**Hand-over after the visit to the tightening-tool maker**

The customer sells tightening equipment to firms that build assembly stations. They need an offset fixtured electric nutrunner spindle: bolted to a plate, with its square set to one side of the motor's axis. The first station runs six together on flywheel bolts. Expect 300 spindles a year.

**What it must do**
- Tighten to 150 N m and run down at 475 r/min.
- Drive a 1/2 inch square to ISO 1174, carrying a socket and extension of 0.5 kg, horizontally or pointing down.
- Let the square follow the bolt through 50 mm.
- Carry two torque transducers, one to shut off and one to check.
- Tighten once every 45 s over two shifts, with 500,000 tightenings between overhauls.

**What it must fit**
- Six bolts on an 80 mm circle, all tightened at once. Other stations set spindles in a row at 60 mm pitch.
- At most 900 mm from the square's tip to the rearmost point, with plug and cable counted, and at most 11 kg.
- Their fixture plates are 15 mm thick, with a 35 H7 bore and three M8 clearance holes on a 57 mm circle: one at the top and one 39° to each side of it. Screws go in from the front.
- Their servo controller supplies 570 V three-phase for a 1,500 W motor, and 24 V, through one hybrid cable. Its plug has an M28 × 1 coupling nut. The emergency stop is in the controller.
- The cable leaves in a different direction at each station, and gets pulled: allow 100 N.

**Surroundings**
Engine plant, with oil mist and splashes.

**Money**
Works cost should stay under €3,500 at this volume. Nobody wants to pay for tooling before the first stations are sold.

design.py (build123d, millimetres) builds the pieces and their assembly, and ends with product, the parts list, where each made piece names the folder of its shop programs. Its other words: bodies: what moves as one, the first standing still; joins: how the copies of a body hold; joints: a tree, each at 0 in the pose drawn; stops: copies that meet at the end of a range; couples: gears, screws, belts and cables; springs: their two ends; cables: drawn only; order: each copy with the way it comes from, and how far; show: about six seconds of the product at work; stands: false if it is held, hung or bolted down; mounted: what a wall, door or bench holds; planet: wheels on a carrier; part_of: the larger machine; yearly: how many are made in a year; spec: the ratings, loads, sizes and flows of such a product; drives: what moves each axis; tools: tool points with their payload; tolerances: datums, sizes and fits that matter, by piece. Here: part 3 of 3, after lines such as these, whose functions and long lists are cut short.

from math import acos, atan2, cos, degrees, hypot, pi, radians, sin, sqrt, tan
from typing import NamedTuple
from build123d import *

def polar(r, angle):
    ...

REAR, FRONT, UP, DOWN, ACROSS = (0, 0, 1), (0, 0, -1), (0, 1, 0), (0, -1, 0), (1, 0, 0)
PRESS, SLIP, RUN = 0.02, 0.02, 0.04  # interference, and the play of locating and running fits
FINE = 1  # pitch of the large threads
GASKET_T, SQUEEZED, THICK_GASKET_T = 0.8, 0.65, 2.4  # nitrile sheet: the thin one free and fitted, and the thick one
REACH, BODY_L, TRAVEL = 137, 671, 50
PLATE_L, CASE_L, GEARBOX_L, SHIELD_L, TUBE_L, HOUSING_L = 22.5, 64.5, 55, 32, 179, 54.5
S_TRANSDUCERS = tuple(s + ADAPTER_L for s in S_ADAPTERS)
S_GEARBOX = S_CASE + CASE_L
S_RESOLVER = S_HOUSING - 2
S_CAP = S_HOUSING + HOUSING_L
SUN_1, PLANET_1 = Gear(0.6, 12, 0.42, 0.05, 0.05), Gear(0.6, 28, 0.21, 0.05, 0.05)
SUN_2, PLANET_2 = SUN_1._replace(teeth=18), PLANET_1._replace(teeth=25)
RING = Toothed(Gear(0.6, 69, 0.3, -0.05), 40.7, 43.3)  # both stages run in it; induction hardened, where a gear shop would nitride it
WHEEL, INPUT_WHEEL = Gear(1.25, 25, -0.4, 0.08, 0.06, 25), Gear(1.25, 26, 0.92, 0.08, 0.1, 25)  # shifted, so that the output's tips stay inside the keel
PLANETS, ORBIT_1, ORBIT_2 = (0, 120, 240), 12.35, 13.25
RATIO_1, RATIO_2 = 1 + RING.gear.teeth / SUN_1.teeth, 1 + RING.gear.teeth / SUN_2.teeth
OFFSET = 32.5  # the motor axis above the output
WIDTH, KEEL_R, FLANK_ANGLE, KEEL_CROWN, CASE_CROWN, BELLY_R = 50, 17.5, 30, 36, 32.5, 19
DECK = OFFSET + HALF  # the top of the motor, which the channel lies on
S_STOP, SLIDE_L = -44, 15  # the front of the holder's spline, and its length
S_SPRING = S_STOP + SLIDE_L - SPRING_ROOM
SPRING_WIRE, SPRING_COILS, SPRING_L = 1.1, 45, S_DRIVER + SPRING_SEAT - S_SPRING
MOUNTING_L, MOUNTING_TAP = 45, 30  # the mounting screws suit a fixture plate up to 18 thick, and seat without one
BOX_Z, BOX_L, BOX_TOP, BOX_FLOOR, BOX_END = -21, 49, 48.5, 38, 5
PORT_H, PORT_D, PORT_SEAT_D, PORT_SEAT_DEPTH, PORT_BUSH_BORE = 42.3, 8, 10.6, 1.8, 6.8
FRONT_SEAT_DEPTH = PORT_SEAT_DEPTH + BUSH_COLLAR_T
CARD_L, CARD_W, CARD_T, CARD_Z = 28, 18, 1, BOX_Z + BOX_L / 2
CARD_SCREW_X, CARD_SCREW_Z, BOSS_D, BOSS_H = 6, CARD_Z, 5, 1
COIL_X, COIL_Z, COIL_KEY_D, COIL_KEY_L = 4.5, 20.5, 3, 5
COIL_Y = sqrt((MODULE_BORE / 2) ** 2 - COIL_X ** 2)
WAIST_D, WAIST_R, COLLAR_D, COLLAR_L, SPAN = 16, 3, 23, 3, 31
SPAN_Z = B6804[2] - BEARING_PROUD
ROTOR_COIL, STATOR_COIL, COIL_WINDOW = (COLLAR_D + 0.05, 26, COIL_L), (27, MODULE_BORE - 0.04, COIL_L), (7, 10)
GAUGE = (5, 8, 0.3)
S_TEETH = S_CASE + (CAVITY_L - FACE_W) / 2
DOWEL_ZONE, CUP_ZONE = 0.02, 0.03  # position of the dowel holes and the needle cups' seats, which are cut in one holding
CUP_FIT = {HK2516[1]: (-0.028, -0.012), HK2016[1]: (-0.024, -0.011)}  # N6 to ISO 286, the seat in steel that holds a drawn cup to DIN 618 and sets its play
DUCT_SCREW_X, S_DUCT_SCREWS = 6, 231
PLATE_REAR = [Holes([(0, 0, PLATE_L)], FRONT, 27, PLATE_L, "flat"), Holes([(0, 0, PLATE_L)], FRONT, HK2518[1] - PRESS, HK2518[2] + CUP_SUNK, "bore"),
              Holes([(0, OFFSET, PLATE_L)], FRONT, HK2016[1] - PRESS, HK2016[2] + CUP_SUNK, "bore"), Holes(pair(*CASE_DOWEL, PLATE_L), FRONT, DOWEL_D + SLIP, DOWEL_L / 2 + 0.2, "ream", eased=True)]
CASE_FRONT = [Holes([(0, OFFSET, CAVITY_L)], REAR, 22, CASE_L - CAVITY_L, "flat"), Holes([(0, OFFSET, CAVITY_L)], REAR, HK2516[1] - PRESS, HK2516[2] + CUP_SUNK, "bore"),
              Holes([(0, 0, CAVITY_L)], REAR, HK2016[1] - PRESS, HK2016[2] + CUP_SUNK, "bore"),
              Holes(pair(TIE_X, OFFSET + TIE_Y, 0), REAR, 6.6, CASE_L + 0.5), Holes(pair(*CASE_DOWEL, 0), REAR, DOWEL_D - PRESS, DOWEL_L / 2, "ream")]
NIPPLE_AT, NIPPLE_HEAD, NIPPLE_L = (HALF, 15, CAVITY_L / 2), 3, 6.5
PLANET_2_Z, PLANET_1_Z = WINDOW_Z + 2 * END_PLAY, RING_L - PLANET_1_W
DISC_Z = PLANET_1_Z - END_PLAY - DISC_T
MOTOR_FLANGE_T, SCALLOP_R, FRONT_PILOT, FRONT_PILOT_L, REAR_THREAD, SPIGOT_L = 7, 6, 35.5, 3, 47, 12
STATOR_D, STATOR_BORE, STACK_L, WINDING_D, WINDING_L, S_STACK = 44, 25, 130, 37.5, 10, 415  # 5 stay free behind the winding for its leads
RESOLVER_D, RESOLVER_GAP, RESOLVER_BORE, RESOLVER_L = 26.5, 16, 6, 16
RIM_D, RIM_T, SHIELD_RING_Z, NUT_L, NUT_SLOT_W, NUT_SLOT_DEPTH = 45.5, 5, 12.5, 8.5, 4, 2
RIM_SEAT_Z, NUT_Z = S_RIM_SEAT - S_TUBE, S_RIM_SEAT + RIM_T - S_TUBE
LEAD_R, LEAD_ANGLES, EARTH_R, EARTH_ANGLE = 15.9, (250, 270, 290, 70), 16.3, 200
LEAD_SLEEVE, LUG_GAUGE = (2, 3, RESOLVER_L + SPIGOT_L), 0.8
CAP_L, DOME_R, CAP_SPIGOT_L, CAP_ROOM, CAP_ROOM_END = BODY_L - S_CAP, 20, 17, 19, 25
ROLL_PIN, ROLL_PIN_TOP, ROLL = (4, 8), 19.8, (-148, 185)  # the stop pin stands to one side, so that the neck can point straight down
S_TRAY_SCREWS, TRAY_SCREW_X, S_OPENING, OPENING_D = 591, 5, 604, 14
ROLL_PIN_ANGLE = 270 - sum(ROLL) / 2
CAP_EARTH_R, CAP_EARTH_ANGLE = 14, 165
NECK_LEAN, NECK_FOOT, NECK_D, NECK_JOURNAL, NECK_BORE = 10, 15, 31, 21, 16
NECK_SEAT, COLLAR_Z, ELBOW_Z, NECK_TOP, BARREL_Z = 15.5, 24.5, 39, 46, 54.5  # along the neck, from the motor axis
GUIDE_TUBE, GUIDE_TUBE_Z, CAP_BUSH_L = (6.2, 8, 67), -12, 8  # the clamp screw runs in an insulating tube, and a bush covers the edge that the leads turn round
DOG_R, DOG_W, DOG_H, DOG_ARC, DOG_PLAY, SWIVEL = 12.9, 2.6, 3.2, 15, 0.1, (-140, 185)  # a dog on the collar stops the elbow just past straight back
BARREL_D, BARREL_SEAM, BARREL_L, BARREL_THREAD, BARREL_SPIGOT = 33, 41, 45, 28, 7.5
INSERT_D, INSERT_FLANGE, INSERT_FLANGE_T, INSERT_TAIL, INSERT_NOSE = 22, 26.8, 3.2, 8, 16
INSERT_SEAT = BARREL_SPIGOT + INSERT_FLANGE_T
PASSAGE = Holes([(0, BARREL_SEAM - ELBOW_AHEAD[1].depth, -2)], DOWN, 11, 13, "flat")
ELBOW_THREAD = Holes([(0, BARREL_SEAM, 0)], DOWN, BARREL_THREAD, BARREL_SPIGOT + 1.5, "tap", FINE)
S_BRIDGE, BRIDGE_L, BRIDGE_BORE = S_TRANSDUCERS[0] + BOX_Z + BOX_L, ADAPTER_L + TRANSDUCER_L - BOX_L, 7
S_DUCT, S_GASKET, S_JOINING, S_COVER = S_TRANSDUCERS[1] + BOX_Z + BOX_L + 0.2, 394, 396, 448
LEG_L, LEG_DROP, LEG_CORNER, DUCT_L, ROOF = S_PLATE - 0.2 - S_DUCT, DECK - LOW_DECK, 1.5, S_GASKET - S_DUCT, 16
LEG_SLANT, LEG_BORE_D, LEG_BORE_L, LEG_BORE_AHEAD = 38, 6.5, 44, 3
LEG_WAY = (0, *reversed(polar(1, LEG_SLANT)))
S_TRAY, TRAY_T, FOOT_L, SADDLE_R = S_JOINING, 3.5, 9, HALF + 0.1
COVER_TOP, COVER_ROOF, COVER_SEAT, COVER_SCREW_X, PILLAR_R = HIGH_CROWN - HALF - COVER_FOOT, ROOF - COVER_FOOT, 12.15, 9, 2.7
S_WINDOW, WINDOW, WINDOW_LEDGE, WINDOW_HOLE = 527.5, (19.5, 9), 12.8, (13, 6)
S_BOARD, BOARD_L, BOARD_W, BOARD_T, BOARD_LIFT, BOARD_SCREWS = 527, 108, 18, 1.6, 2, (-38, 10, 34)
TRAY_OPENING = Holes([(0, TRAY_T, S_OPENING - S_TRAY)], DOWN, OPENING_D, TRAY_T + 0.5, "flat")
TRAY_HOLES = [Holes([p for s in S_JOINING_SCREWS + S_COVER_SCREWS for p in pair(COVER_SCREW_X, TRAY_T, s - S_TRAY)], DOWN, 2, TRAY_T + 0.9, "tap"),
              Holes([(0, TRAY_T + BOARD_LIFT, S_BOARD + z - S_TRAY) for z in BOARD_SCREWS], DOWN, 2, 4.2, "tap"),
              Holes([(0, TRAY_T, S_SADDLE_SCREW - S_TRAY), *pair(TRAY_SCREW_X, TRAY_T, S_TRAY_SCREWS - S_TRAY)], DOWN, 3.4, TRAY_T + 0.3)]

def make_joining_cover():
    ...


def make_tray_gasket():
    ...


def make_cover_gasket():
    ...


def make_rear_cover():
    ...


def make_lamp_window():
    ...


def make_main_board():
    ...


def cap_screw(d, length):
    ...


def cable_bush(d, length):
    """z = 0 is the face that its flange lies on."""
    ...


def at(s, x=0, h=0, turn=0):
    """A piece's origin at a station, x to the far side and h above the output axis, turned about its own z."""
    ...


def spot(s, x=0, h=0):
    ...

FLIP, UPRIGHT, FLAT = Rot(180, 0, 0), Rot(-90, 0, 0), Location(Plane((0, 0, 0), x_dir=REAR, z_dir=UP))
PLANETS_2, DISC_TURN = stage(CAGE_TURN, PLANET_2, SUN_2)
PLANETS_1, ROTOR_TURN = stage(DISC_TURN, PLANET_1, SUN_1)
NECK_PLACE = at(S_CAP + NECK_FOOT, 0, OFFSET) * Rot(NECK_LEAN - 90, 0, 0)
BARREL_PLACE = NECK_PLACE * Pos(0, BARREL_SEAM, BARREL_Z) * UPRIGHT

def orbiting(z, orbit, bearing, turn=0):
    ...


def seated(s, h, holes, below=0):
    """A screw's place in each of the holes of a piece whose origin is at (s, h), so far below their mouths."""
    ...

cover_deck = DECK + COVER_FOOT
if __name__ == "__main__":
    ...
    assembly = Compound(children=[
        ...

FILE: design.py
        seated(S_TRAY, DECK, TRAY_OPENING)[0] * cable_bush(OPENING_D, TRAY_T + 5.5),  # Tray bush-1
        *[place * cap_screw(3, 8) for place in seated(S_TRAY, DECK, TRAY_HOLES[2])],  # Tray screw
        at(S_BOARD, 0, DECK + TRAY_T + BOARD_LIFT) * FLAT * make_main_board(),  # Main board-1
        *[place * cap_screw(2, 5) for place in seated(S_TRAY, DECK, TRAY_HOLES[1], -BOARD_T)],  # Board screw
        at(S_TRAY, 0, DECK + TRAY_T) * FLAT * make_tray_gasket(),  # Tray gasket-1
        at(S_JOINING, 0, cover_deck) * make_joining_cover(),  # Joining cover-1
        at(S_COVER - SQUEEZED, 0, cover_deck) * make_cover_gasket(),  # Cover gasket-1
        at(S_COVER, 0, cover_deck) * make_rear_cover(),  # Rear cover-1
        at(S_WINDOW, 0, cover_deck + WINDOW_LEDGE) * make_lamp_window(),  # Lamp window-1
        *[place * cap_screw(2, 16) for place in seated(S_TRAY, DECK, TRAY_HOLES[0], -COVER_SEAT - SQUEEZED)],  # Cover screw
    ])

AFT, FORE, ABOVE, BELOW = [0, 1, 0], [0, -1, 0], [0, 0, 1], [0, 0, -1]
NECK_UP, BARREL_OUT = list(NECK_PLACE.z_axis.direction), list(BARREL_PLACE.z_axis.direction)
NYLON = "black plastic"
BLACK, GREY, DARK, BRIGHT = "#404042 blackened steel", "#565658 blackened steel", "#444446 anodised aluminium", "steel"
ALLOY, GEAR_STEEL, MILD, LIGHT, BRONZE = "alloy steel 42CrMo4", "case-hardening steel 16MnCr5", "steel C45", "aluminium 6061-T6", "phosphor bronze"


MOTOR = "frameless potted servo motor 44 x 130, 570 V three-phase 1500 W, 6.5 N m peak at 14 A, with a keyway and a PTC thermistor as thermal protector"
PHASE_D, SIGNAL_D, S_WINDING_END = 1.9, 2.4, S_STACK + STACK_L + WINDING_L
PLUG_H, CARD_PLUG_H = DECK + TRAY_T + BOARD_LIFT + BOARD_T + 1.5, BOX_FLOOR + BOSS_H + CARD_T + 1.5
SUPPLY_PLUG_X, THERMISTOR_PLUG_X, BUS_PLUG_X = 3.5, -4, -2.4
EARTH_X, EARTH_Y = polar(EARTH_R, EARTH_ANGLE)
S_CAP_MOUTH = S_CAP - CAP_SPIGOT_L
CAP_LUG = Vector(polar(CAP_EARTH_R, CAP_EARTH_ANGLE)) + Vector(polar(6, CAP_EARTH_ANGLE + 90))
EARTH_LOOP = [(0.25, 168, -1), (0.25, 132, -1), (0.5, 112, 0), (0.75, 132, 1), (0.75, 158, 1)]  # share of the way forward, degrees round the axis, and the sense in which the wire runs there
THERMISTOR_X, THERMISTOR_Y = polar(LEAD_R, LEAD_ANGLES[3])


def copies(name, *numbers):
    return [f"{name}-{k}" for k in numbers]


def made(name, material, finish, **more):
    return {name: {"folder": name.lower().replace(" ", "_"), "material": material, "finish": finish, **more}}


def bought(name, what, finish=BRIGHT, **more):
    return {name: {"bought": what, "finish": finish, **more}}


def thread(male, d, start, end):
    return {"male": male, "d": d, "pitch": FINE, "from": start, "to": end}


def on_wall(holes, k=0):
    """A point on the wall of one lengthwise hole of a set, half way down."""
    return list(Vector(holes.points[k]) + Vector(holes.way) * holes.depth / 2 + Vector(ACROSS) * holes.d / 2)


def held(zone, size, *sets):
    """Holes whose size and position the drawing states."""
    return [{"at": on_wall(holes, k), "size": size, "position": zone} for holes in sets for k in range(len(holes.points))]


def cup_seats(*sets):
    """The needle cups' seats, with their limits counted from the size as drawn."""
    return [seat for holes in sets for seat in held(CUP_ZONE, [round(PRESS + limit, 3) for limit in CUP_FIT[round(holes.d + PRESS)]], holes)]


def hinge(name, on, moves, place, axis=AFT, **more):
    return {"name": name, "type": "hinge", "on": on, "moves": moves, "at": list(place), "axis": axis, **more}


def put(names, way, travel=60, **more):
    return {"put": [names] if isinstance(names, str) else names, "from": way, "travel": travel, **more}


def group(name, first, *steps):
    return {"group": name, "steps": [{"put": [first]}, *steps]}


def bearing(name, k):
    return [f"{name} bearing inner-{k}", f"{name} bearing outer-{k}"]


def transducer_steps(k):
    """Builds transducer k aside."""
    return [group(f"gauged shaft {k}", f"Gauged shaft-{k}", put(f"Strain gauge-{2 * k - 1}", ABOVE, 20), put(f"Strain gauge-{2 * k}", BELOW, 20), put(f"Rotor coil-{k}", FORE),
                  put(bearing("Shaft", 2 * k), AFT)),
            group(f"transducer {k}", f"Transducer housing-{k}", put(f"Stator coil-{k}", AFT), put(f"@gauged shaft {k}", AFT, 90), put(bearing("Shaft", 2 * k - 1), FORE), put(f"Pilot ring-{k}", AFT),
                  put(f"Port bush-{k}", AFT, 15), put("Bridge O-ring-1" if k == 1 else "Port gasket-1", AFT, 15))]


def pocket_screws(first, way):
    """Two screws go in through a transducer's side pockets, and along it from there."""
    return [{"put": [f"Module screw-{first + k}"], "path": [[0, 21 * way, 0], [30 * side, 0, 0]]} for k, side in enumerate((1, -1))]


def module_steps(k):
    return [put(copies("Module dowel", 4 * k + 1, 4 * k + 2), FORE, 20), put(f"@transducer {k}", FORE, 90), *pocket_screws(4 * k - 1, -1),
            group(f"adapter {k}", f"Adapter-{k}", put(copies("Module dowel", 4 * k - 1, 4 * k), AFT, 20), put(f"Thrust ring-{k}", FORE)), put(f"@adapter {k}", FORE), *pocket_screws(4 * k - 3, 1)]


def planet_steps(stage_name, k, cages):
    return group(f"{stage_name} planet {k}".lower(), f"{stage_name} planet-{k}", *[put(f"Needle cage-{n}", AFT, 40) for n in cages])


def earth_steps(k, way):
    return [put(f"Earth {name}-{k}", way, 20) for name in ("lug", "washer", "screw")]


def cable(d, colour, *through):
    return {"d": d, "finish": f"{colour} plastic", "through": list(through)}


def via(s, x, h, way=FORE, body="frame"):
    return [body, spot(s, x, h), way]


def down_the_neck(angle):
    """From the insert's tail through the elbow's passage, down beside the clamp screw at an angle off the front, and forward out of the end cap."""
    (drop, aside), (y, x) = polar(3, 1.6 * angle), polar((NECK_BORE - 1.4 + GUIDE_TUBE[1]) / 4, angle)
    level, backward, downward = BARREL_Z + PASSAGE.points[0][2] - drop, [-v for v in BARREL_OUT], [-v for v in NECK_UP]
    stops = [("elbow", (aside, BARREL_SEAM - INSERT_SEAT - INSERT_TAIL, level), backward), ("elbow", (aside, y + 7.5, level), backward), ("elbow", (x, y, level - 8), downward),
             ("cap", (x, y, NECK_SEAT - CAP_BUSH_L + 2), downward)]
    return [*([body, list((NECK_PLACE * Pos(place)).position), way] for body, place, way in stops), via(S_CAP, x, OFFSET + 2.5 - abs(x) / 2, body="cap"),
            via(S_CAP_MOUTH + 2, x, OFFSET + 2.5 - abs(x) / 2, body="cap")]


def phase(colour, neck_angle, hole_angle):
    """It lies in a bow in the rear housing, which pays out what roll and swivel take."""
    (x, y), (bow_x, bow_y), (way_x, way_y) = polar(LEAD_R, hole_angle), polar(10, hole_angle - 65), polar(1, hole_angle - 5)
    bow = via((S_CAP_MOUTH + S_RESOLVER + RESOLVER_L) / 2, bow_x, OFFSET + bow_y, [-way_x, -1, way_y])
    return cable(PHASE_D, colour, *down_the_neck(neck_angle), bow, via(S_RESOLVER + RESOLVER_L + 1, x, OFFSET + y), via(S_WINDING_END, x, OFFSET + y))


def earth_link():
    """From the end cap's lug to the rear shield's, in a loop along the rear housing's wall, which pays out what the roll takes."""
    start, end = S_CAP_MOUTH - LUG_GAUGE, S_RESOLVER + RESOLVER_L + LUG_GAUGE
    loop = [via(start + share * (end - start), x, OFFSET + y, outward(angle + 90 * way) if way else FORE) for share, angle, way in EARTH_LOOP for x, y in [polar(EARTH_R, angle)]]
    return cable(PHASE_D, "green", via(start, CAP_LUG.X, OFFSET + CAP_LUG.Y, body="cap"), *loop, via(end, EARTH_X, OFFSET + EARTH_Y + 6))


def up_to_the_board(x):
    """From the rear housing through its opening, to a plug at the main board's rear end."""
    return [via(S_OPENING - 1, x, DECK, ABOVE), via(S_TRAY_SCREWS + 2, x, PLUG_H + 2.5), via(S_BOARD + BOARD_L / 2, x, PLUG_H)]

def coil_leads(s):
    """From each gauge to the pads in its window, and from the stator coil's outlet to the board."""
    middle, pad = s + SPAN_Z + SPAN / 2, (COIL_WINDOW[1] / 2, sum(ROTOR_COIL[:2]) / 4)
    gauges = [cable(0.6, "red", via(middle, 0, side * (WAIST_D / 2 + GAUGE[2]), [0, 0, side], "output"), via(middle + pad[0], 0, side * pad[1], AFT, "output")) for side in (1, -1)]
    return [*gauges, cable(1.1, "white", via(s + COIL_Z, COIL_X, COIL_Y + COIL_KEY_D / 2, ABOVE), via(s + COIL_Z + 1, COIL_X, BOX_FLOOR, ABOVE), via(s + CARD_Z + CARD_L / 2, COIL_X, CARD_PLUG_H))]


def outward(bearing_angle):
    x, y = polar(1, bearing_angle)
    return [-x, 0, y]


product = {
    "name": "Offset fixtured nutrunner spindle, 150 N m",
    "yearly": 300,
    "part_of": "multi-spindle tightening station",
    "stands": False,
    "mounted": ["Nose-1"],
    "pieces": {
        **made("Socket holder", ALLOY, "#8a8a8c steel"), **made("Nose", ALLOY, BLACK), **made("Nose bush", BRONZE, "bronze"), **made("Sleeve bush", BRONZE, "bronze"),
        **made("Stop washer", "spring steel", BRIGHT), **made("Drive sleeve", ALLOY, BRIGHT), **made("Driver", ALLOY, BRIGHT), **made("Spring guide", MILD, BRIGHT),
        **made("Spring", "spring steel", BRIGHT), **made("Thrust ring", BRONZE, "bronze"), **made("Adapter", ALLOY, GREY), **made("Transducer housing", ALLOY, BLACK),
        **made("Gauged shaft", ALLOY, BRIGHT), **made("Pilot ring", MILD, BRIGHT), **made("Long coupling", ALLOY, BRIGHT),
        **made("Transducer board", "FR4", "green"), **made("Transducer lid", LIGHT, DARK), **made("Bridge duct", LIGHT, DARK),
        **made("Offset plate", ALLOY, BLACK), **made("Offset case", ALLOY, BLACK), **made("Offset gear", GEAR_STEEL, BRIGHT), **made("Input gear", GEAR_STEEL, BRIGHT),
        **made("Gearbox housing", ALLOY, GREY), **made("Output carrier", ALLOY, BRIGHT), **made("Second sun", GEAR_STEEL, BRIGHT), **made("First carrier", ALLOY, BRIGHT), **made("First planet", GEAR_STEEL, BRIGHT),
        **made("Second planet", GEAR_STEEL, BRIGHT), **made("End washer", "spring steel", BRIGHT), **made("Planet washer", "spring steel", BRIGHT), **made("Wear plate", "spring steel", BRIGHT),
        **made("Front shield", LIGHT, DARK), **made("Motor tube", MILD, BLACK, threads=[thread(False, REAR_THREAD, [0, 0, NUT_Z], [0, 0, TUBE_L])]),
        **made("Rear shield", MILD, BRIGHT), **made("Ring nut", MILD, BRIGHT, threads=[thread(True, REAR_THREAD, [0, 0, 0], [0, 0, NUT_L])]), **made("Rotor shaft", GEAR_STEEL, BRIGHT),
        **made("Rear housing", LIGHT, DARK), **made("End cap", LIGHT, DARK), **made("Neck", LIGHT, DARK), **made("Collar", LIGHT, "#e8a81c anodised aluminium"),
        **made("Elbow", LIGHT, DARK, threads=[thread(False, BARREL_THREAD, [0, BARREL_SEAM - ELBOW_THREAD.depth, 0], [0, BARREL_SEAM, 0])]),
        **made("Barrel", LIGHT, DARK, threads=[thread(True, BARREL_THREAD, [0, 0, -BARREL_SPIGOT], [0, 0, -2])]),
        **made("Long duct", LIGHT, DARK), **made("Duct floor", "aluminium 5052-H32", DARK), **made("Tray", LIGHT, DARK), **made("Joining cover", LIGHT, DARK),
        **made("Rear cover", LIGHT, DARK), **made("Lamp window", "acrylic", "#6a6c70 plastic"), **made("Main board", "FR4", "green"),
        **{key: piece for name in ("Duct", "Port", "Lid", "Tray", "Cover") for key, piece in made(f"{name} gasket", "rubber NBR", "black rubber").items()},
        **bought("Motor stator", MOTOR, "copper", grams=1020),
        **bought("Motor rotor", MOTOR, grams=290),
        **bought("Resolver stator", "frameless resolver size 10", "copper", grams=32), **bought("Resolver rotor", "frameless resolver size 10", grams=17),
        **bought("Stator coil", "rotary transformer with bridge amplifier, 23 x 32, 5 V", "#30302c plastic", grams=24),
        **bought("Rotor coil", "rotary transformer with bridge amplifier, 23 x 32, 5 V", "copper", grams=10),
        **bought("Strain gauge", "foil shear strain gauge pair, 350 ohm", "#c8821e plastic", grams=0.1),
        **bought("Contact insert", "keyed hybrid connector insert for crimp pins, 3 + PE + 12, 630 V 20 A, with an earth spring to the shell", "black plastic", grams=22),
        **bought("Earth lug", "ring terminal M3, 1 to 2.5 mm2", "tin", material="copper", grams=0.25),
        **bought("Blanking plug", "blanking plug M8x1", BLACK, grams=2, threads=[thread(True, PORT_D, [0, 0, 0], [0, 0, -3.5])]),
        **bought("Lip seal", "shaft lip seal G 21 x 29 x 4", "#404042 rubber", material="rubber NBR", grams=2),
        **bought("Spigot O-ring", "ORING 37x1.5", "black rubber", material="rubber NBR"), **bought("Neck O-ring", "ORING 18x1.5", "black rubber", material="rubber NBR"),
        **bought("Screw O-ring", "ORING 6x1", "black rubber", material="rubber NBR"), **bought("Bridge O-ring", "ORING 8x1", "black rubber", material="rubber NBR"),
        **bought("Grease nipple", "funnel grease nipple DIN 3405 A M6", grams=2, threads=[thread(True, 6, [0, 0, 0], [0, 0, -NIPPLE_L])]),
        **bought("Guide tube", "glass-epoxy insulating tube 6.2 x 8, cut to 67", "#b8c090 plastic", grams=2.5),
        **bought("Lead sleeve", "silicone insulating sleeve 2 x 3", "white rubber", material="silicone", grams=0.13),
        **bought("Earth washer", "serrated lock washer M3", material="spring steel", grams=0.06),
        **bought("Wave washer", "wave spring washer 20 x 25.6 x 0.3 for a 26 mm bearing", material="spring steel", grams=0.5, flexible=True),
        **bought("Lock washer", "serrated spring lock washer M6", BLACK, material="spring steel", grams=0.25),
        **bought("Elbow bush", "ribbed nylon cable bush for an 11 hole", NYLON, material="PA6", grams=0.2), **bought("Tray bush", "ribbed nylon cable bush for a 14 hole", NYLON, material="PA6", grams=0.35),
        **bought("Port bush", "ribbed nylon cable bush for an 8 hole", NYLON, material="PA6", grams=0.1), **bought("Cap bush", "ribbed nylon cable bush for a 16 hole", NYLON, material="PA6", grams=0.3),
        **bought("Duct bush", "long ribbed nylon cable bush for an 8 hole", NYLON, material="PA6", grams=0.1),
        **bought("Threaded bush", "nylon cable bush M8x1 with a collar", NYLON, material="PA6", grams=0.1, threads=[thread(True, PORT_D, [0, 0, 0], [0, 0, FRONT_SEAT_DEPTH - BOX_END])]),
        **{f"{name} bearing {part}": {"bought": f"BEARING {size}"} for name, size in (("Shaft", 6804), ("Rotor", 6000)) for part in ("inner", "outer")},
        **bought("Sealed needle bearing", "drawn cup needle bearing HK2518-RS, with one seal", grams=29), **bought("Large needle bearing", "drawn cup needle bearing HK2516", grams=27),
        **bought("Small needle bearing", "drawn cup needle bearing HK2016", grams=19), **bought("Needle cage", "needle bearing cage K7x10x10", grams=1),
        **{name: {"bought": f"ISO4762 {size}", "finish": BLACK} for name, size in (
            ("Mounting screw", f"M8x{MOUNTING_L}"), ("Module screw", "M8x20"), ("Tie screw", "M6x90"), ("Motor screw", "M6x16"), ("Swivel clamp screw", "M6x80"), ("Tube screw", "M3x25"), ("Tray screw", "M3x8"), ("Earth screw", "M3x6"),
            ("Keeper screw", "M2.5x20"), ("Housing screw", "M2.5x10"), ("Duct screw", "M2x20"), ("Cover screw", "M2x16"), ("Lid screw", "M2x6"), ("Board screw", "M2x5"), ("Card screw", "M2x4"))},
        **bought("Roll clamp screw", "ISO4026 M4x6", BLACK),
        **bought("Roll stop pin", "ISO2338 4x8"), **bought("Retainer pin", "ISO2338 4x8"), **bought("Tube dowel", "ISO2338 3x10"), **bought("Index pin", "dowel pin DIN 7 3 x 4", material=MILD, grams=0.2),
        **{name: {"bought": "hardened and ground dowel pin ISO 8734 5 x 12, 60 HRC", "finish": BRIGHT, "grams": 1.8} for name in ("Module dowel", "Case dowel", "Gearbox dowel")},
        **bought("First planet pin", "hardened and ground bearing pin 7 x 15, 60 HRC", grams=4.5), **bought("Second planet pin", "hardened and ground bearing pin 7 x 42, 60 HRC", grams=12.7),
    },
    "bodies": {
        "frame": ["Nose-1"],
        "output": ["Offset gear-1", "Long coupling-1", "Driver-1", "Drive sleeve-1", "Stop washer-1", "Spring guide-1", "Spring-1", *copies("Gauged shaft", 1, 2),
                   *copies("Rotor coil", 1, 2), *copies("Strain gauge", 1, 2, 3, 4), *copies("Shaft bearing inner", 1, 2, 3, 4)],
        "holder": ["Socket holder-1"],
        "output carrier": ["Output carrier-1", "Input gear-1", *copies("Second planet pin", 1, 2, 3), *copies("Planet washer", *range(1, 7))],
        **{f"second planet {k}": [f"Second planet-{k}", *copies("Needle cage", 3 * k + 1, 3 * k + 2, 3 * k + 3)] for k in (1, 2, 3)},
        "first carrier": ["First carrier-1", "Second sun-1", *copies("First planet pin", 1, 2, 3)],
        **{f"first planet {k}": [f"First planet-{k}", f"Needle cage-{k}"] for k in (1, 2, 3)},
        "rotor": ["Rotor shaft-1", "Motor rotor-1", "Resolver rotor-1", *copies("Rotor bearing inner", 1, 2)],
        "cap": ["End cap-1", "Neck-1", "Collar-1", "Roll stop pin-1", "Swivel clamp screw-1", "Lock washer-1", "Neck O-ring-1", "Spigot O-ring-2", "Guide tube-1", "Cap bush-1",
                "Earth lug-2", "Earth washer-2", "Earth screw-2"],
        "elbow": ["Elbow-1", "Barrel-1", "Contact insert-1", "Elbow bush-1", "Screw O-ring-1"],
    },
    # All threads but those of the earth screws and the two clamp screws are also locked and sealed with compound
    # The module screws are ordered in class 12.9
    # The lead sleeves are only a snug fit, and a dab of silicone fixes and seals them
    "joins": [
        ["Lip seal-1", "Nose-1", "press"], *[[name, "Nose-1", "glue"] for name in ("Nose bush-1", "Sleeve bush-1")], ["Spring guide-1", "Driver-1", "glue"],
        *[[f"Shaft bearing inner-{k}", f"Gauged shaft-{(k + 1) // 2}", "press"] for k in (1, 2, 3, 4)],
        *[[f"Strain gauge-{k}", f"Gauged shaft-{(k + 1) // 2}", "glue"] for k in (1, 2, 3, 4)],
        *[[f"Rotor coil-{k}", f"Gauged shaft-{k}", "glue"] for k in (1, 2)], *[[f"Stator coil-{k}", f"Transducer housing-{k}", "glue"] for k in (1, 2)],
        *[[f"Module dowel-{k}", f"Adapter-{(k + 3) // 4}", "press"] for k in range(1, 9)], *[[name, "Offset plate-1", "press"] for name in copies("Module dowel", 9, 10)],
        *[[name, "Offset plate-1", "press"] for name in ("Sealed needle bearing-1", "Small needle bearing-1")],
        *[[name, "Offset case-1", "press"] for name in ("Large needle bearing-1", "Small needle bearing-2", *copies("Case dowel", 1, 2))],
        *[[name, "Gearbox housing-1", "press"] for name in copies("Gearbox dowel", 1, 2)], ["Tube dowel-1", "Front shield-1", "press"], *[[name, "Motor tube-1", "press"] for name in copies("Index pin", 1, 2)],
        *[[f"Second planet pin-{k}", "Output carrier-1", "press"] for k in (1, 2, 3)], *[[f"First planet pin-{k}", "First carrier-1", "press"] for k in (1, 2, 3)],
        *[[name, "Rotor shaft-1", "press"] for name in copies("Rotor bearing inner", 1, 2)], ["Second sun-1", "First carrier-1", "glue"],
        *[[name, "Rear shield-1", "press"] for name in copies("Lead sleeve", 1, 2, 3, 4)], ["Resolver rotor-1", "Rotor shaft-1", "glue"],
        ["Motor rotor-1", "Rotor shaft-1", "glue"], ["Motor stator-1", "Motor tube-1", "glue"], ["Resolver stator-1", "Rear shield-1", "glue"],
        ["Neck-1", "End cap-1", "press"], ["Collar-1", "Neck-1", "press"], ["Roll stop pin-1", "End cap-1", "press"], ["Cap bush-1", "End cap-1", "press"], ["Guide tube-1", "End cap-1", "glue"],
        ["Elbow bush-1", "Elbow-1", "press"], ["Tray bush-1", "Tray-1", "press"], ["Duct bush-1", "Long duct-1", "press"], *[[f"Port bush-{k}", f"Transducer housing-{k}", "press"] for k in (1, 2)],
        *[[name, "Long duct-1", "glue"] for name in ("Duct gasket-1", "Duct floor-1")], ["Port gasket-1", "Transducer housing-2", "glue"], ["Cover gasket-1", "Joining cover-1", "glue"],
        ["Lamp window-1", "Rear cover-1", "glue"],
    ],
    "joints": [
        hinge("spindle", "frame", "output", spot(S_TRANSDUCERS[1])),
        {"name": "slide", "type": "slide", "on": "output", "moves": "holder", "at": spot(S_STOP), "axis": AFT, "range": [0, TRAVEL]},
        hinge("output carrier", "frame", "output carrier", spot(S_TEETH, 0, OFFSET)),
        *[hinge(f"second planet {k}", "output carrier", f"second planet {k}", orbiting(PLANET_2_Z, ORBIT_2, a).position) for k, (a, _) in enumerate(PLANETS_2, 1)],
        hinge("first carrier", "frame", "first carrier", spot(S_GEARBOX + DISC_Z, 0, OFFSET)),
        *[hinge(f"first planet {k}", "first carrier", f"first planet {k}", orbiting(PLANET_1_Z, ORBIT_1, a).position) for k, (a, _) in enumerate(PLANETS_1, 1)],
        hinge("rotor", "frame", "rotor", spot(S_STACK, 0, OFFSET)),
        hinge("connector roll", "frame", "cap", spot(S_CAP, 0, OFFSET), range=list(ROLL), holds_by=["Roll clamp screw-1", "End cap-1"]),
        hinge("connector swivel", "cap", "elbow", (NECK_PLACE * Pos(0, 0, ELBOW_Z)).position, NECK_UP, range=list(SWIVEL), holds_by=["Swivel clamp screw-1", "Elbow-1"]),
    ],
    "stops": [
        {"joint": "slide", "at": 0, "between": ["Socket holder-1", "Stop washer-1"]}, {"joint": "slide", "at": TRAVEL, "between": ["Socket holder-1", "Driver-1"]},
        *[{"joint": "connector roll", "at": end, "between": ["Roll stop pin-1", "Retainer pin-1"]} for end in ROLL],
        *[{"joint": "connector swivel", "at": end, "between": ["Elbow-1", "Collar-1"]} for end in SWIVEL],
    ],
    # Listed from the square back to the motor, which is what drives; each planet meshes with its sun
    "couples": [
        {"follows": "output carrier", "drive": "spindle", "ratio": -WHEEL.teeth / INPUT_WHEEL.teeth, "between": ["Input gear-1", "Offset gear-1"]},
        *[{"follows": f"second planet {k}", "drive": "output carrier", "ratio": -RING.gear.teeth / PLANET_2.teeth, "between": [f"Second planet-{k}", "Gearbox housing-1"], "planet": True} for k in (1, 2, 3)],
        {"follows": "first carrier", "drive": "output carrier", "ratio": RATIO_2, "between": ["Second sun-1", "Second planet-1"], "planet": True},
        *[{"follows": f"first planet {k}", "drive": "first carrier", "ratio": -RING.gear.teeth / PLANET_1.teeth, "between": [f"First planet-{k}", "Gearbox housing-1"], "planet": True} for k in (1, 2, 3)],
        {"follows": "rotor", "drive": "first carrier", "ratio": RATIO_1, "between": ["Rotor shaft-1", "First planet-1"], "planet": True},
    ],
    "springs": [{"copy": "Spring-1", "from": ["output", spot(S_SPRING + SPRING_L)], "to": ["holder", spot(S_SPRING)]}],
    "drives": [{"joint": "spindle", "by": ["Motor stator-1", "Motor rotor-1"], "rated": 26, "peak": 150, "speed": 475 * 6}],
    # The payload is a socket with its extension
    "tools": [{"on": "Socket holder-1", "at": spot(-REACH), "payload_kg": 0.5}],
    # Supply, all through the contact insert from the station's servo controller:
    #   570 V three-phase, 2 A running and up to 14 A for the last turn, and protective earth, in 1 mm2 FEP cores rated 1,000 V: U, V and W to the stator,
    #     earth to a screw in the end cap and on to one in the rear shield. The insert's spring and the serrated washer earth elbow and barrel.
    #     The controller holds the inverter, the fuses and the earth-fault trip, and its two-channel emergency stop cuts this rail. The tool has no brake, fan or switch.
    #   7 V, 10 kHz, 50 mA, with sine and cosine: three screened pairs straight between the resolver and the controller's resolver converter.
    #   24 V, 0.15 A, with a terminated RS-485 pair: to the main board (J1), whose converter makes 5 V, 0.3 A.
    #   5 V from the main board: reads the winding's thermistor (J2), and runs with a second RS-485 pair (J3) to the
    #     two transducer boards (J1 in, J2 out), each of which feeds and reads its strain bridge through a rotary transformer (J3).
    # The boards are lacquered. Once the leads are in, the tray's bush and both coil holes are filled with silicone, which grips and seals them
    "cables": [
        phase("brown", -50, LEAD_ANGLES[0]), phase("black", -25, LEAD_ANGLES[1]), phase("grey", 0, LEAD_ANGLES[2]),
        cable(PHASE_D, "green", *down_the_neck(-80), via(S_CAP_MOUTH - LUG_GAUGE, CAP_LUG.X, OFFSET + CAP_LUG.Y, AFT, "cap")),
        earth_link(),
        cable(SIGNAL_D, "black", *down_the_neck(35), *up_to_the_board(SUPPLY_PLUG_X)),
        cable(SIGNAL_D, "black", *down_the_neck(70), via(S_OPENING - 4, 9, OFFSET - 7), via(S_RESOLVER + RESOLVER_L, 10.5, OFFSET)),
        cable(1.1, "white", via(S_WINDING_END, THERMISTOR_X, OFFSET + THERMISTOR_Y, AFT), via(S_RESOLVER + RESOLVER_L + 2, THERMISTOR_X, OFFSET + THERMISTOR_Y, AFT), *up_to_the_board(THERMISTOR_PLUG_X)),
        cable(SIGNAL_D, "black", via(S_BOARD - BOARD_L / 2, 0, PLUG_H), via(S_JOINING, 0, DECK + 10), via(S_DUCT_SCREWS + 4, 0, DECK + 11),
              via(S_DUCT + LEG_L / 2, 0, PORT_H + LEG_L / 2 * tan(radians(LEG_SLANT)), [0, -LEG_WAY[2], -LEG_WAY[1]]),
              via(S_DUCT - 4, -1, CARD_PLUG_H), via(S_TRANSDUCERS[1] + CARD_Z + CARD_L / 2, BUS_PLUG_X, CARD_PLUG_H)),
        cable(SIGNAL_D, "black", via(S_TRANSDUCERS[1] + CARD_Z - CARD_L / 2, 0, CARD_PLUG_H), via(S_BRIDGE + BRIDGE_L / 2, 0, PORT_H), via(S_BRIDGE - 2, -1.5, PORT_H),
              via(S_TRANSDUCERS[0] + CARD_Z + CARD_L / 2, BUS_PLUG_X, CARD_PLUG_H)),
        *[lead for s in S_TRANSDUCERS for lead in coil_leads(s)],
    ],
    # Leads are threaded through each piece as it goes on and plugged in before its cover; their pins click into the insert last, and the spare length slides back into the bow
    "order": [
        {"put": ["Offset case-1"]}, put(["Large needle bearing-1", "Small needle bearing-2", *copies("Case dowel", 1, 2)], FORE, 70), put("Grease nipple-1", outward(0), 15),
        put("Wear plate-2", FORE), put("Input gear-1", FORE, 90), put("Offset gear-1", FORE, 90), put("Wear plate-1", FORE, 40),
        group("plate", "Offset plate-1", put(["Sealed needle bearing-1", "Small needle bearing-1"], AFT, 25)), put("@plate", FORE, 40),
        group("gearbox", "Gearbox housing-1", put(copies("Gearbox dowel", 1, 2), FORE, 20)), put("@gearbox", AFT, 20), put(copies("Tie screw", 1, 2), FORE, 110),
        *[planet_steps("Second", k, range(3 * k + 1, 3 * k + 4)) for k in (1, 2, 3)],
        group("output carrier", "Output carrier-1", *[put(names, outward(a), 25) for k, (a, _) in enumerate(PLANETS_2, 1) for names in (copies("Planet washer", 2 * k - 1, 2 * k), f"@second planet {k}")],
              put(copies("Second planet pin", 1, 2, 3), AFT, 50)),
        put("End washer-1", AFT, 70), put("@output carrier", AFT, 100), put("End washer-2", AFT, 30),
        *[planet_steps("First", k, (k,)) for k in (1, 2, 3)],
        group("first carrier", "First carrier-1", put("Second sun-1", FORE, 20), put(copies("First planet pin", 1, 2, 3), AFT, 20), *[put(f"@first planet {k}", AFT, 20) for k in (1, 2, 3)]),
        put("@first carrier", AFT, 70), put("End washer-3", AFT, 20),
        group("rotor", "Rotor shaft-1", put("Motor rotor-1", AFT, 180), put(bearing("Rotor", 2), AFT, 40)),
        group("front shield", "Front shield-1", put(bearing("Rotor", 1), AFT, 40), put("Tube dowel-1", AFT, 15)),
        group("rear shield", "Rear shield-1", put(copies("Lead sleeve", 1, 2, 3, 4), AFT, 40)),
        group("motor", "Motor tube-1", put(copies("Index pin", 1, 2), ABOVE, 10), put("Motor stator-1", AFT, 180), put("@front shield", FORE, 30), put(copies("Tube screw", 1, 2, 3, 4), FORE, 45),
              put("@rotor", AFT, 240), put("Wave washer-1", AFT, 30), put("@rear shield", AFT, 40), put("Ring nut-1", AFT, 30),
              put("Resolver rotor-1", AFT, 30), put("Resolver stator-1", AFT, 30), *earth_steps(1, AFT), put("Spigot O-ring-1", AFT, 30)),
        put("@motor", AFT, 30), *[{"put": [f"Motor screw-{k}"], "path": [[0, 17, 0], [20 * side, 0, 20]]} for k, side in ((1, 1), (2, -1))],
        *transducer_steps(2), *module_steps(2), put("Long coupling-1", FORE), put("Threaded bush-1", FORE, 15), put("Bridge O-ring-2", FORE, 15), put("Bridge duct-1", FORE, 30), *transducer_steps(1), *module_steps(1),
        group("driver", "Driver-1", put("Spring guide-1", FORE, 20)), put("@driver", FORE), put("Drive sleeve-1", FORE, 100), put("Spring-1", FORE, 120),
        put("Socket holder-1", FORE, 70), put("Stop washer-1", FORE, 100),
        group("nose", "Nose-1", put("Nose bush-1", AFT, 90), put("Sleeve bush-1", AFT, 30), put("Lip seal-1", FORE, 20)),
        put(copies("Module dowel", 1, 2), FORE, 20), put("@nose", FORE, 170), put("Keeper screw-1", FORE, 30), put(copies("Mounting screw", 1, 2, 3), FORE, 55),
        put("Rear housing-1", AFT, 30), put(copies("Housing screw", 1, 2), ABOVE, 20),
        group("connector", "End cap-1", put("Roll stop pin-1", outward(ROLL_PIN_ANGLE), 15), put("Spigot O-ring-2", FORE, 20), *earth_steps(2, FORE), put("Guide tube-1", NECK_UP, 50), put("Cap bush-1", NECK_UP, 60),
              put("Neck-1", NECK_UP, 50), put("Collar-1", NECK_UP, 40), put("Neck O-ring-1", NECK_UP, 20)),
        put("@connector", AFT, 40), put("Retainer pin-1", ABOVE, 12), put("Roll clamp screw-1", BELOW, 15),
        put("Tray-1", ABOVE, 20), put(copies("Tray screw", 1, 2, 3), ABOVE, 20), put("Tray bush-1", ABOVE, 20), put("Main board-1", ABOVE, 20), put(copies("Board screw", 1, 2, 3), ABOVE, 20), put("Tray gasket-1", ABOVE, 20),
        put(copies("Transducer board", 1, 2), ABOVE, 20), put(copies("Card screw", 1, 2, 3, 4), ABOVE, 20),
        group("long duct", "Long duct-1", put("Duct bush-1", AFT, 10), put("Duct floor-1", BELOW, 25), put("Duct gasket-1", AFT, 10)), put("@long duct", ABOVE, 50), put(copies("Duct screw", 1, 2), ABOVE, 30),
        group("joining cover", "Joining cover-1", put("Cover gasket-1", AFT, 10)), put("@joining cover", ABOVE, 30),
        group("rear cover", "Rear cover-1", put("Lamp window-1", ABOVE, 10)), put("@rear cover", ABOVE, 30), put(copies("Cover screw", *range(1, 7)), ABOVE, 30),
        group("elbow", "Elbow-1", put("Elbow bush-1", BARREL_OUT, 40), put("Screw O-ring-1", NECK_UP, 15)), put("@elbow", NECK_UP, 25), put("Lock washer-1", NECK_UP, 15), put("Swivel clamp screw-1", NECK_UP, 90),
        put("Contact insert-1", BARREL_OUT, 30), put("Barrel-1", BARREL_OUT, 40),
        put(copies("Lid gasket", 1, 2), ABOVE, 20), put(copies("Transducer lid", 1, 2), ABOVE, 20), put(copies("Lid screw", *range(1, 9)), ABOVE, 20), put("Blanking plug-1", FORE, 15),
    ],
    # Plate and case are measured from the face at which they meet and from the two dowel holes that locate them.
    "tolerances": {
        "Offset plate": {"general": "ISO 2768-mK", "datums": [[0, DECK - 5, PLATE_L], on_wall(PLATE_REAR[3]), on_wall(PLATE_REAR[3], 1)],
                         "features": [*cup_seats(*PLATE_REAR[1:3]), *held(DOWEL_ZONE, "H7", PLATE_REAR[3])]},
        "Offset case": {"general": "ISO 2768-mK", "datums": [[0, DECK - 5, 0], on_wall(CASE_FRONT[4]), on_wall(CASE_FRONT[4], 1)],
                        "features": [*cup_seats(*CASE_FRONT[1:3]), *held(DOWEL_ZONE, "H7", CASE_FRONT[4])]},
    },
    "show": [
        {"move": {"connector roll": 40, "connector swivel": 180}, "seconds": 1.2},
        {"move": {"slide": TRAVEL, "spindle": 60}, "seconds": 1},
        {"move": {"slide": 8, "spindle": 1140}, "seconds": 2.2, "steady": True},
        {"move": {"slide": 6, "spindle": 1230}, "seconds": 0.8},
        {"move": {"slide": 0, "connector roll": 0, "connector swivel": 0}, "seconds": 1},
    ],
    "spec": {
        "grams": 9800, "size": [WIDTH, REACH + BODY_L, None], "volts": 570, "watts": 1500,
        "loads": [{"joint": "spindle", "newton_metres": 150}],
    },
}
